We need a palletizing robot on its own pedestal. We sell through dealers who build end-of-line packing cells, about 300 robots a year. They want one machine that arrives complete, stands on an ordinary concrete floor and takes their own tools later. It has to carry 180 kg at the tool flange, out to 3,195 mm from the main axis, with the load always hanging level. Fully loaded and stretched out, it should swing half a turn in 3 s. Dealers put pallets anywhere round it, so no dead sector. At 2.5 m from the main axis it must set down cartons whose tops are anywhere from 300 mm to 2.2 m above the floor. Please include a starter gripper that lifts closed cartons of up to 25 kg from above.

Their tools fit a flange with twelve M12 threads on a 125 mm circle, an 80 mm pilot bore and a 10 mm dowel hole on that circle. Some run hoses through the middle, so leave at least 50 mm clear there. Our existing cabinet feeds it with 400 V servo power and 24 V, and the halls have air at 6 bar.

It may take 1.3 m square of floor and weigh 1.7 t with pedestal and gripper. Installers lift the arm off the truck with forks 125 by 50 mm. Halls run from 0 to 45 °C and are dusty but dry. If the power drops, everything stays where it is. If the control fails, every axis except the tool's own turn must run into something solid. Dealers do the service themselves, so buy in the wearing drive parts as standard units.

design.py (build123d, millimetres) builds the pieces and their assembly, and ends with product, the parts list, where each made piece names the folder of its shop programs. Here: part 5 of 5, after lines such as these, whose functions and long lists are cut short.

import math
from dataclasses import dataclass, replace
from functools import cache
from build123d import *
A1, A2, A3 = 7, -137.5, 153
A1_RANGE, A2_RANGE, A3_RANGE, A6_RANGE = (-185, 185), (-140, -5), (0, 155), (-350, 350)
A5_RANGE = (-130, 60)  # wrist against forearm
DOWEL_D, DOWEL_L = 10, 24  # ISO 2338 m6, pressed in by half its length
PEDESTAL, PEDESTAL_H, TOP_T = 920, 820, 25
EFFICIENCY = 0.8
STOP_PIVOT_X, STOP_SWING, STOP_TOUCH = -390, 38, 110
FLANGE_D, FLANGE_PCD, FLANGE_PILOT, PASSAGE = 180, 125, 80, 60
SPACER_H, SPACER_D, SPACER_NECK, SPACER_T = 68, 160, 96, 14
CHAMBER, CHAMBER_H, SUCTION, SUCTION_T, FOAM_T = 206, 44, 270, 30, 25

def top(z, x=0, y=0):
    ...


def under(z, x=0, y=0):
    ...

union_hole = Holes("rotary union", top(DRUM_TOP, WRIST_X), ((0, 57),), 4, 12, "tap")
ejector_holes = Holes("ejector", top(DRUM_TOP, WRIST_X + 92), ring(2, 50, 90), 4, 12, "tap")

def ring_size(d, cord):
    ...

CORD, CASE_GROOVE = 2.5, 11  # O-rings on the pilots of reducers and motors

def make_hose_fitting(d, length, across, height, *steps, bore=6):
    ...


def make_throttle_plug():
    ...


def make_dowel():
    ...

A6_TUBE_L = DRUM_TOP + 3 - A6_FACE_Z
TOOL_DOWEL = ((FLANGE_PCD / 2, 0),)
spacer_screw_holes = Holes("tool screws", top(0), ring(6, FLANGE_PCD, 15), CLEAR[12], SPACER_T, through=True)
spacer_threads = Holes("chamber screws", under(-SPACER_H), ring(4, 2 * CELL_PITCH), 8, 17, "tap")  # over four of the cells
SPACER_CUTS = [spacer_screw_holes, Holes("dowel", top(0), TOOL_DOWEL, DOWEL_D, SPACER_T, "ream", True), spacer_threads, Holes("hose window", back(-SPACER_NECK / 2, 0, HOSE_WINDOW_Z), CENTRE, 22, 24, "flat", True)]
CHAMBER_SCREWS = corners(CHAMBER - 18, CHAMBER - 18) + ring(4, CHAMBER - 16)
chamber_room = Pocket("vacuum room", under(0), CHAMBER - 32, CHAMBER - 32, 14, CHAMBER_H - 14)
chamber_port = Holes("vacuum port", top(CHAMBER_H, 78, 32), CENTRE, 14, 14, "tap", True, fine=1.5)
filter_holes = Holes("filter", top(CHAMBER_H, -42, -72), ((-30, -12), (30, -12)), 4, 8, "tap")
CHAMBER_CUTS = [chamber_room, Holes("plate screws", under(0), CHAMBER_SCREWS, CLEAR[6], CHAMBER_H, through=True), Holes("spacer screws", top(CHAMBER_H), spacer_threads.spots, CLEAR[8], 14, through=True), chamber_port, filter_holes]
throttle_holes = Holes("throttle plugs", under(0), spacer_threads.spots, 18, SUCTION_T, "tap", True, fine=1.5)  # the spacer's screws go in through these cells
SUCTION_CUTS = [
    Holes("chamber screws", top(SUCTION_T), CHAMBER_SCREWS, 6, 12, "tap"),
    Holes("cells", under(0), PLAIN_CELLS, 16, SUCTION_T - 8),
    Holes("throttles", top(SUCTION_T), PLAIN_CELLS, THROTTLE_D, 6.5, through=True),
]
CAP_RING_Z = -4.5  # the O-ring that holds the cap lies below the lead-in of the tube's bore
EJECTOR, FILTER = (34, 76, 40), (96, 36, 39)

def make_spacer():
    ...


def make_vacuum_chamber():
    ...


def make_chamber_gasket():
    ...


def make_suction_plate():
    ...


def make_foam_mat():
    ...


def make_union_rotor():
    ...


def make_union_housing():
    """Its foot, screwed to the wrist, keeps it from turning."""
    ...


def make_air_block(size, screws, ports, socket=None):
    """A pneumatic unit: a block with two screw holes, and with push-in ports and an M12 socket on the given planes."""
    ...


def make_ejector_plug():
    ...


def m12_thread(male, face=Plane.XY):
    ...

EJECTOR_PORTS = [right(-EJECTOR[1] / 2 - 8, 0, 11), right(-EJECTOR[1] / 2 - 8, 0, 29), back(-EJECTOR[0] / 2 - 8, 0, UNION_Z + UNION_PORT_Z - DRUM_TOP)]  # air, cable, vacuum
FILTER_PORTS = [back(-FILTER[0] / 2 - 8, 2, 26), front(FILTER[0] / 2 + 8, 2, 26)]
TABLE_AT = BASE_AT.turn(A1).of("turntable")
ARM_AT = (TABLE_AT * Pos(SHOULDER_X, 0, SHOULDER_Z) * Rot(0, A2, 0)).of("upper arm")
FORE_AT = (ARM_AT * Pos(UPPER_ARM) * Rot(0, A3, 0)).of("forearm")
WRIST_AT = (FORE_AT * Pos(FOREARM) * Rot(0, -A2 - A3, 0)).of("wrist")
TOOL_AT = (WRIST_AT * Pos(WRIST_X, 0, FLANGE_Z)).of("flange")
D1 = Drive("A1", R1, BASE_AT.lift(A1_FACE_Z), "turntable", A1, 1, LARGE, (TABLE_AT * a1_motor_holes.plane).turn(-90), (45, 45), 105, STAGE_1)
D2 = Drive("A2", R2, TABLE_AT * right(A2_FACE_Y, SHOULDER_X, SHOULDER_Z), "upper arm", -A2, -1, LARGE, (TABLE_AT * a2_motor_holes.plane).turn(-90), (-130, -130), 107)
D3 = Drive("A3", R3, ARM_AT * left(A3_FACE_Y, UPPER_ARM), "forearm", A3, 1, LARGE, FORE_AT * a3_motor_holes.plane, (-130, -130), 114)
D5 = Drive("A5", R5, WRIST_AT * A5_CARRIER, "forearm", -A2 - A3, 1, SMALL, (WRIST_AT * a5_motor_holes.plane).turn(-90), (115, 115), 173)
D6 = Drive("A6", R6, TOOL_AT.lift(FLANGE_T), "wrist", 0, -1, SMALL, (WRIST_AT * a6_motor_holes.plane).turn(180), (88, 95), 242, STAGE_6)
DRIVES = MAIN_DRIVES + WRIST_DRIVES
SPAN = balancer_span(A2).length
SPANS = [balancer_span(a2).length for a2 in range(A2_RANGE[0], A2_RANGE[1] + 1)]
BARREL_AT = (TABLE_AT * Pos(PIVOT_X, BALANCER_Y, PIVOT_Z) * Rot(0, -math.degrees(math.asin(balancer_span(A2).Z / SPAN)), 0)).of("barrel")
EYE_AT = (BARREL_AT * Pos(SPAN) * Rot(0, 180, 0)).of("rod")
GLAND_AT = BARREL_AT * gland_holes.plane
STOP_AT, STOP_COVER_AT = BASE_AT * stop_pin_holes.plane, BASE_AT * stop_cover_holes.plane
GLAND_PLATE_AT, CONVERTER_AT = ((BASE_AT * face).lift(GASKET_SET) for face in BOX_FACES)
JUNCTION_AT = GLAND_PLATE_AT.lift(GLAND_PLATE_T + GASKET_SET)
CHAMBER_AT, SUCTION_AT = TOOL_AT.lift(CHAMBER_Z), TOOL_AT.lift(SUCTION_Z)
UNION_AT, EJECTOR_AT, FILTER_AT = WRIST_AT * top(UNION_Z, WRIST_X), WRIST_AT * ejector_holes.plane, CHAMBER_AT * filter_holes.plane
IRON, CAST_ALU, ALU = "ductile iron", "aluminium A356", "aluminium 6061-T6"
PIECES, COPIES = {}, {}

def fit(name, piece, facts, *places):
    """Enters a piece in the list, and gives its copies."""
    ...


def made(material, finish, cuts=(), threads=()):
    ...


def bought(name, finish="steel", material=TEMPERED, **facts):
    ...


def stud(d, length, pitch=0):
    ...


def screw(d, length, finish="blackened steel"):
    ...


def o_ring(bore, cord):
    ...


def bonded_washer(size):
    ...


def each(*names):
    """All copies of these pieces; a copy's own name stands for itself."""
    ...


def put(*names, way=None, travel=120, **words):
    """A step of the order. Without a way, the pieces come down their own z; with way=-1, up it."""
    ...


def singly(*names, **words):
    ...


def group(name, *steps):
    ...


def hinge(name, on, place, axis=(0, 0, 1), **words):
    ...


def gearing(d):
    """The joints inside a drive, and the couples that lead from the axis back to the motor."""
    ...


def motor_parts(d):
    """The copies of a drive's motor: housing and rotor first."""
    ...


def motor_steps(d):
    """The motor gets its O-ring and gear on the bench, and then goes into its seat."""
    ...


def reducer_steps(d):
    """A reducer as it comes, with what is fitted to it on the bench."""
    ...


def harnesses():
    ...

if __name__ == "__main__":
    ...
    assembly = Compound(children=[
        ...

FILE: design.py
        *fit("Cap O-ring", *o_ring(*ring_size(PASSAGE, CORD)), D6.carrier.lift(A6_TUBE_L + CAP_RING_Z)),  # Cap O-ring
        *fit("Union rotor", make_union_rotor(), bought("rotary union for vacuum, M14 x 1.5", threads=stud(14, 20, 1.5)), UNION_AT.of("flange")),  # Union rotor
        *fit("Union housing", make_union_housing(), bought("rotary union for vacuum, M14 x 1.5", "aluminium", ALU, grams=90), UNION_AT),  # Union housing
        *fit("Union screw", *screw(4, 16), *WRIST_AT.on(union_hole, 6)),  # Union screw
        *fit("Ejector", make_air_block(EJECTOR, ejector_holes.spots, EJECTOR_PORTS[::2], EJECTOR_PORTS[1]), bought("compact vacuum ejector with 24 V valve that is open without current, vacuum switch and M12 socket", "black plastic", "PA6", grams=190, threads=m12_thread(True, EJECTOR_PORTS[1])), EJECTOR_AT),  # Ejector
        *fit("Ejector screw", *screw(4, 50), *WRIST_AT.on(ejector_holes, EJECTOR[2])),  # Ejector screw
        *fit("Ejector plug", make_ejector_plug(), bought("angled M12 plug, 4 pins", "black plastic", "TPU", grams=14, threads=m12_thread(False)), EJECTOR_AT * EJECTOR_PORTS[1]),  # Ejector plug
        *fit("Spacer", make_spacer(), made(ALU, "aluminium", SPACER_CUTS), TOOL_AT),  # Spacer
        *fit("Tool dowel", make_dowel(), {"bought": "ISO2338 10x24"}, TOOL_AT * Pos(*TOOL_DOWEL[0], -DOWEL_L / 2)),  # Tool dowel
        *fit("Tool screw", *screw(12, 35), *(TOOL_AT * under(-SPACER_T, *spot) for spot in spacer_screw_holes.spots)),  # Tool screw
        *fit("Vacuum chamber", make_vacuum_chamber(), made(ALU, "aluminium", CHAMBER_CUTS), CHAMBER_AT),  # Vacuum chamber
        *fit("Bonded washer", *bonded_washer((8.7, 14, 1)), *(CHAMBER_AT * under(chamber_room.depth, *spot) for spot in spacer_threads.spots)),  # Bonded washer
        *fit("Spacer screw", *screw(8, 30), *(CHAMBER_AT * under(chamber_room.depth - 1, *spot) for spot in spacer_threads.spots)),  # Spacer screw
        *fit("Chamber gasket", make_chamber_gasket(), made("rubber NBR", "black rubber"), SUCTION_AT.lift(SUCTION_T)),  # Chamber gasket
        *fit("Suction plate", make_suction_plate(), made(ALU, "aluminium", [*SUCTION_CUTS, throttle_holes]), SUCTION_AT),  # Suction plate
        *fit("Chamber screw", *screw(6, 55, "zinc steel"), *(CHAMBER_AT * top(CHAMBER_H, *spot) for spot in CHAMBER_SCREWS)),  # Chamber screw
        *fit("Throttle plug", make_throttle_plug(), bought("orifice plug DIN 906 M18 x 1.5, 1 mm", "brass", "brass C360", threads=stud(18, 10, 1.5)), *SUCTION_AT.on(throttle_holes)),  # Throttle plug
        *fit("Foam mat", make_foam_mat(), made("foam", "black foam"), SUCTION_AT.lift(-FOAM_T)),  # Foam mat
        *fit("Vacuum filter", make_air_block(FILTER, filter_holes.spots, FILTER_PORTS), bought("in-line vacuum filter for 8 mm hose", "#2a3550 plastic", "PC", grams=110), FILTER_AT),  # Vacuum filter
        *fit("Filter screw", *screw(4, 45), *CHAMBER_AT.on(filter_holes, FILTER[2])),  # Filter screw
        *fit("Chamber fitting", make_hose_fitting(14, 10, 17, 8, (15, 8)), bought("push-in fitting 8 mm, M14 x 1.5", "nickel", "brass C360", grams=22, threads=stud(14, 10, 1.5)), *CHAMBER_AT.on(chamber_port)),  # Chamber fitting
    ])

    UPWARD, LEFT, RIGHT = [0, 0, 1], TABLE_AT.way(y=1), TABLE_AT.way(y=-1)
    ABOUT_Y = (0, 1, 0)
    order = [
        *(put(name, way=UPWARD) for name in ("Foot plate", "Leg", "Gusset")),
        *singly("Rail", way=UPWARD, travel=PEDESTAL_H),
        put("Top plate"),
        put("Round pin", "Flattened pin"),
        group("base", put("Base"), put("Trunk clamp-1"), put("Clamp screw-1", *each("Earth washer")[2:5]), put(*each("Earth screw")[2:5])),
        put("@base", way=UPWARD),
        put("Base washer"),
        put("Base bolt"),
        put("Stop pin"),
        put("Trailing stop", "Stop sleeve"),
        put("Stop cover"),
        put("Stop cover screw", "Earth washer-1"),
        *singly("Earth screw-1", "Short cartridge-1"),
        group("A1 reducer", *reducer_steps(D1)),
        group("column", put("Turntable"), put("A1 tube seal", travel=200), put("@A1 reducer", way=[0, 0, -1], travel=300), put("A1 case screw")),
        put("@column", way=UPWARD, travel=300),
        put("A1 carrier screw", travel=70),
        group("upper arm", *reducer_steps(D2), put("Upper arm", way=RIGHT, travel=300), put("A2 case screw"), *singly("Buffer-1", "Buffer-2", "Oil plug-5", "Oil plug-6", *each("Earth washer")[5:7], *each("Earth screw")[5:7], travel=20), put("Long cartridge")),
        put("Carrier O-ring-1"),
        put("@upper arm", way=RIGHT, travel=300),
        put("A2 carrier screw", travel=300),
        group("tip clamp", put("Wrist bracket"), put("Forearm clamp-3"), put("Clamp bolt-5"), put("Clamp nut-5")),
        group("forearm", *reducer_steps(D3), put("Forearm", way=LEFT, travel=300), put("A3 case screw"), *singly("Buffer-3", "Buffer-4", "Wrist buffer", travel=20), *singly("Earth washer-2", "Earth screw-2", "Elbow bracket"), put("@tip clamp", way=RIGHT), put(*each("Bracket screw")[4:])),
        put("Carrier O-ring-2"),
        put("@forearm", way=LEFT, travel=300),
        put("A3 carrier screw", travel=200),
        group("A5 reducer", *reducer_steps(D5)),
        put("@A5 reducer", way=LEFT, travel=200),
        put("A5 case screw"),
        group("wrist", *reducer_steps(D6), put("Wrist housing", travel=200), put("Gauge holder", way=-1), put("A6 case screw", "Gauge holder screw"), put("A6 tube seal", way=-1), put("Tool flange", way=-1), put("A6 carrier screw"), *singly("Short cartridge-2", "Short cartridge-3", "Carrier O-ring-3", travel=60)),
        put("@wrist", way=LEFT, travel=300),
        put("A5 carrier washer"),
        put("A5 carrier screw"),
        group("deck clamp", put("Deck bracket"), put("Trunk clamp-2"), put("Clamp bolt-1"), put("Clamp nut-1")),
        {"put": ["@deck clamp"], "path": [[0, 0, 30], TABLE_AT.way(-90, -50), [0, 0, 400]]},
        put("Bracket screw-1", "Bracket screw-2"),
        put("Oil plug-3", travel=400),
        *singly("Oil plug-4", *each("Oil plug")[6:], travel=30),
        put("Junction gasket-1", "Converter gasket"),
        *(step for d in DRIVES for step in motor_steps(d)),
        group("rod", put("Piston rod"), put("Piston"), *singly("Piston guide-1", "Piston seal", "Piston guide-2")),
        group("gland", put("Gland"), put("Gland O-ring", way=-1), *singly("Rod guide", "Rod seal", "Rod wiper")),
        group(
            "counterbalance",
            put("Barrel"),
            put("Rear eye", way=BARREL_AT.way(-1)),
            put("Manifold", way=BARREL_AT.way(1)),
            put("@rod", way=BARREL_AT.way(1), travel=400),
            put("@gland", way=BARREL_AT.way(1), travel=250),
            put("Gland screw"),
            put("Rod eye", way=BARREL_AT.way(1)),
            *(put(f"Eye bearing inner ring-{k}", f"Eye bearing outer ring-{k}") for k in (1, 2, 3)),
            *singly("Shim washer-1", "Shim washer-3", way=-1),
            *singly("Shim washer-2", "Shim washer-4", "Snap ring"),
            *singly("Oil plug-1", "Oil plug-2", "Accumulator seal", "Accumulator", "Port seal", "Pressure gauge", "Filling valve", "Bursting disc", "Grease nipple-1", "Grease nipple-2", travel=30),
        ),
        {"put": ["@counterbalance"], "path": [ARM_AT.way(135, 0, 135), TABLE_AT.way(y=-300)]},
        put("Pivot pin", travel=170),

        put("Pivot screw", travel=190),
        put("Pivot cover"),
        put("Pivot cover screw"),
        put("Rod pin", travel=160),
        put("Rod pin screw", "Grease nipple-3"),
        *({"put": [half], "path": [COPIES[half].way(32, 0, 2), [0, 0, -150], TABLE_AT.way(-200, -300)]} for half in each("Conduit flange")),
        put("Conduit flange screw", travel=30),
        group("elbow cover", put("Elbow cover"), put("Elbow holder"), put("Clamp bolt-4", travel=40), put("Clamp nut-4")),
        put("@elbow cover", way=RIGHT),
        put("Elbow cover screw"),
        put("Shelf bracket"),
        put("Bracket screw-3", "Bracket screw-4"),
        *singly("Conduit clamp", "Shoulder holder", "Forearm clamp-1", "Forearm clamp-2", "Branch clamp", "Wrist clamp", travel=40),
        *singly(*(f"Clamp {part}-{k}" for k in (2, 3) for part in ("bolt", "nut")), *each("Clamp screw")[1:], travel=32),
        group("tube cap", put("Tube cap"), put("Cap O-ring", way=-1)),
        put("@tube cap", way=UPWARD),
        put("Union rotor", "Union housing"),
        put("Ejector"),
        put("Union screw", "Ejector screw"),
        put("Ejector plug", travel=20),
        # The cut ends of the cables pass their slack glands and get their contacts before the plate shuts the box; the glands are tightened last
        group("gland plate", put("Gland plate"), put("Large screen gland", "Small screen gland", "Cable gland", "Hose gland"), put("Earth washer-8"), put("Earth screw-8")),
        group("junction box", put("Junction box"), put("Motor cable socket", "Tool socket", "Air inlet"), put("Socket screw"), put("Junction gasket-2", way=-1), put("@gland plate", way=JUNCTION_AT.way(z=-1)), put(*each("Box washer")[:4]), put("Gland plate screw")),
        put("@junction box", way=JUNCTION_AT.way(z=1)),
        group("converter box", put("Converter box"), put("Data socket"), put("Standoff"), put("Converter board"), put("Board screw")),
        put("@converter box", way=CONVERTER_AT.way(z=1)),
        put(*each("Box washer")[4:]),
        put("Box screw", "Junction screw"),
        put("Cable pan", travel=200),
        put("Pan screw"),
        put("Tool dowel", way=-1),
        put("Spacer", way=-1),
        put("Tool screw"),
        group("gripper", put("Suction plate"), put("Foam mat", way=-1), put("Chamber gasket"), put("Vacuum chamber"), put("Chamber screw"), put("Vacuum filter", "Chamber fitting"), put("Filter screw")),
        put("@gripper", way=[0, 0, -1]),
        put("Bonded washer"),
        put("Spacer screw"),
        put("Throttle plug"),
    ]
    welds = [("Barrel-1", "Rear eye-1"), ("Barrel-1", "Manifold-1")]
    for k in range(1, 5):
        welds += [(f"Leg-{k}", f"Foot plate-{k}"), (f"Leg-{k}", "Top plate-1"), (f"Rail-{k + 4}", "Top plate-1")]
        welds += [(f"Gusset-{j}", other) for j in (2 * k - 1, 2 * k) for other in (f"Leg-{k}", f"Foot plate-{k}")]
        welds += [(f"Rail-{j}", f"Leg-{leg}") for j in (k, k + 4) for leg in (k, k % 4 + 1)]
    # The dowels (m6) and the rubber cases of the tube seals come oversize, and are drawn at their nominal size
    presses = [
        *(("Round pin-1", "Top plate-1"), ("Flattened pin-1", "Top plate-1"), ("Tool dowel-1", "Tool flange-1")),
        *(("Stop sleeve-1", "Stop pin-2"), ("Stop sleeve-2", "Stop pin-3")),
        *(("Cap O-ring-1", "Tube cap-1"), ("Cap O-ring-1", "A6 cable tube-1")),  # its squeeze holds the cap
        *zip(each("Eye bearing outer ring"), ("Rear eye-1", "Rear eye-1", "Rod eye-1")),
        *((dowel, f"{d.name} reducer carrier-1") for dowel, d in zip(each("Carrier dowel"), DRIVES)),
    ]
    for n, housing in (("A1", "Turntable-1"), ("A6", "Wrist housing-1")):
        presses += [(f"{n} cable tube-1", f"{n} reducer carrier-1"), (f"{n} top bearing inner ring-1", f"{n} centre gear-1")]
        presses += [(f"{n} tube seal-1", housing)]
    glued = [("Foam mat-1", "Suction plate-1"), ("Piston-1", "Piston rod-1"), ("Rod eye-1", "Piston rod-1")]  # the last two: threadlocker

    def level(a1, a2, a3, a6):
        return {"A1": a1 - A1, "A2": a2 - A2, "A3": a3 - A3, "A5": A2 + A3 - a2 - a3, "A6": a6}

    product = {
        "name": "Five-axis palletizing robot on a pedestal",
        "yearly": 300,
        "pieces": PIECES,
        "bodies": {body: [copy for copy, place in COPIES.items() if place.body == body] for body in dict.fromkeys(place.body for place in COPIES.values())},
        "joins": [*([*pair, "weld"] for pair in welds), *([*pair, "press"] for pair in presses), *([*pair, "glue"] for pair in glued)],
        # Buffers end A1, A2, A3 and A5 a few degrees beyond their ranges. Their lugs hold the drives' peak torque; the buffers are crushed by it, and are renewed after any run into them
        "joints": [
            hinge("A1", "base", D1.case, range=[a - A1 for a in A1_RANGE]),
            hinge("A2", "turntable", ARM_AT, ABOUT_Y, range=[a - A2 for a in A2_RANGE]),
            hinge("A3", "upper arm", FORE_AT, ABOUT_Y, range=[a - A3 for a in A3_RANGE]),
            hinge("A5", "forearm", WRIST_AT, ABOUT_Y, range=[a + A2 + A3 for a in A5_RANGE]),
            hinge("A6", "wrist", TOOL_AT, range=list(A6_RANGE)),
            hinge("trailing stop", "base", STOP_AT.of("trailing stop"), range=[-STOP_SWING, STOP_SWING]),
            hinge("balancer pivot", "turntable", BARREL_AT, ABOUT_Y),
            {"name": "balancer stroke", "type": "slide", "on": "barrel", "moves": "rod", "at": GLAND_AT.at(), "axis": BARREL_AT.way(1), "range": [min(SPANS) - SPAN - 1, max(SPANS) - SPAN + 1]},
            *(joint for d in DRIVES for joint in gearing(d)[0]),
        ],
        "loops": [{"between": ["rod", "upper arm"], "at": EYE_AT.at(), "axis": LEFT}],
        "couples": [couple for d in DRIVES for couple in gearing(d)[1]],
        "followers": [{"joint": "trailing stop", "between": ["Trailing stop-1", "Turntable-1"], "pushed": True}],
        "stops": [{"joint": "trailing stop", "at": way * STOP_SWING, "between": ["Trailing stop-1", sleeve]} for way, sleeve in ((1, "Stop sleeve-1"), (-1, "Stop sleeve-2"))],
        # A2 is rated without the counterbalance, which leaves it 4.6 of the 11.4 kN m at full reach (5.2 at 0 C)
        "drives": [
            {"joint": d.name, "by": motor_parts(d)[:2], "speed": d.speed, "brake": True, **{word: round(torque * d.ratio * EFFICIENCY) for word, torque in zip(("rated", "peak"), d.motor.torque)}}
            for d in DRIVES
        ],
        "tools": [{"on": "Tool flange-1", "at": TOOL_AT.at(), "payload_kg": 180}],
        "harnesses": harnesses(),
        "order": order,
        "show": [
            {"move": level(-50, -75, 115, 0), "seconds": 1.2},
            {"move": level(-50, -42, 112, 0), "seconds": 0.8},
            {"move": level(-50, -80, 100, 0), "seconds": 0.7},
            {"move": level(140, -62, 72, 180), "seconds": 2},
            {"move": level(140, -35, 78, 180), "seconds": 0.7},
            {"move": level(A1, A2, A3, 0), "seconds": 1.6},
        ],
        "carries": [{"on": ["Tool flange-1"], "newtons": 1770}],
        "stands": False,
        "mounted": each("Foot plate"),  # on sixteen M20 chemical anchors, which belong to the floor
        "spec": {
            "grams": 1493000,
            "volts": 400,
            "loads": [{"in": "Barrel-1", "bar": 330}],
            "flows": [{"of": "air", "bar": 0.6, "in": SUCTION_AT.at(z=2), "out": COPIES["Chamber fitting-1"].at(z=12)}],  # 0.6 bar below the air outside
        },
    }
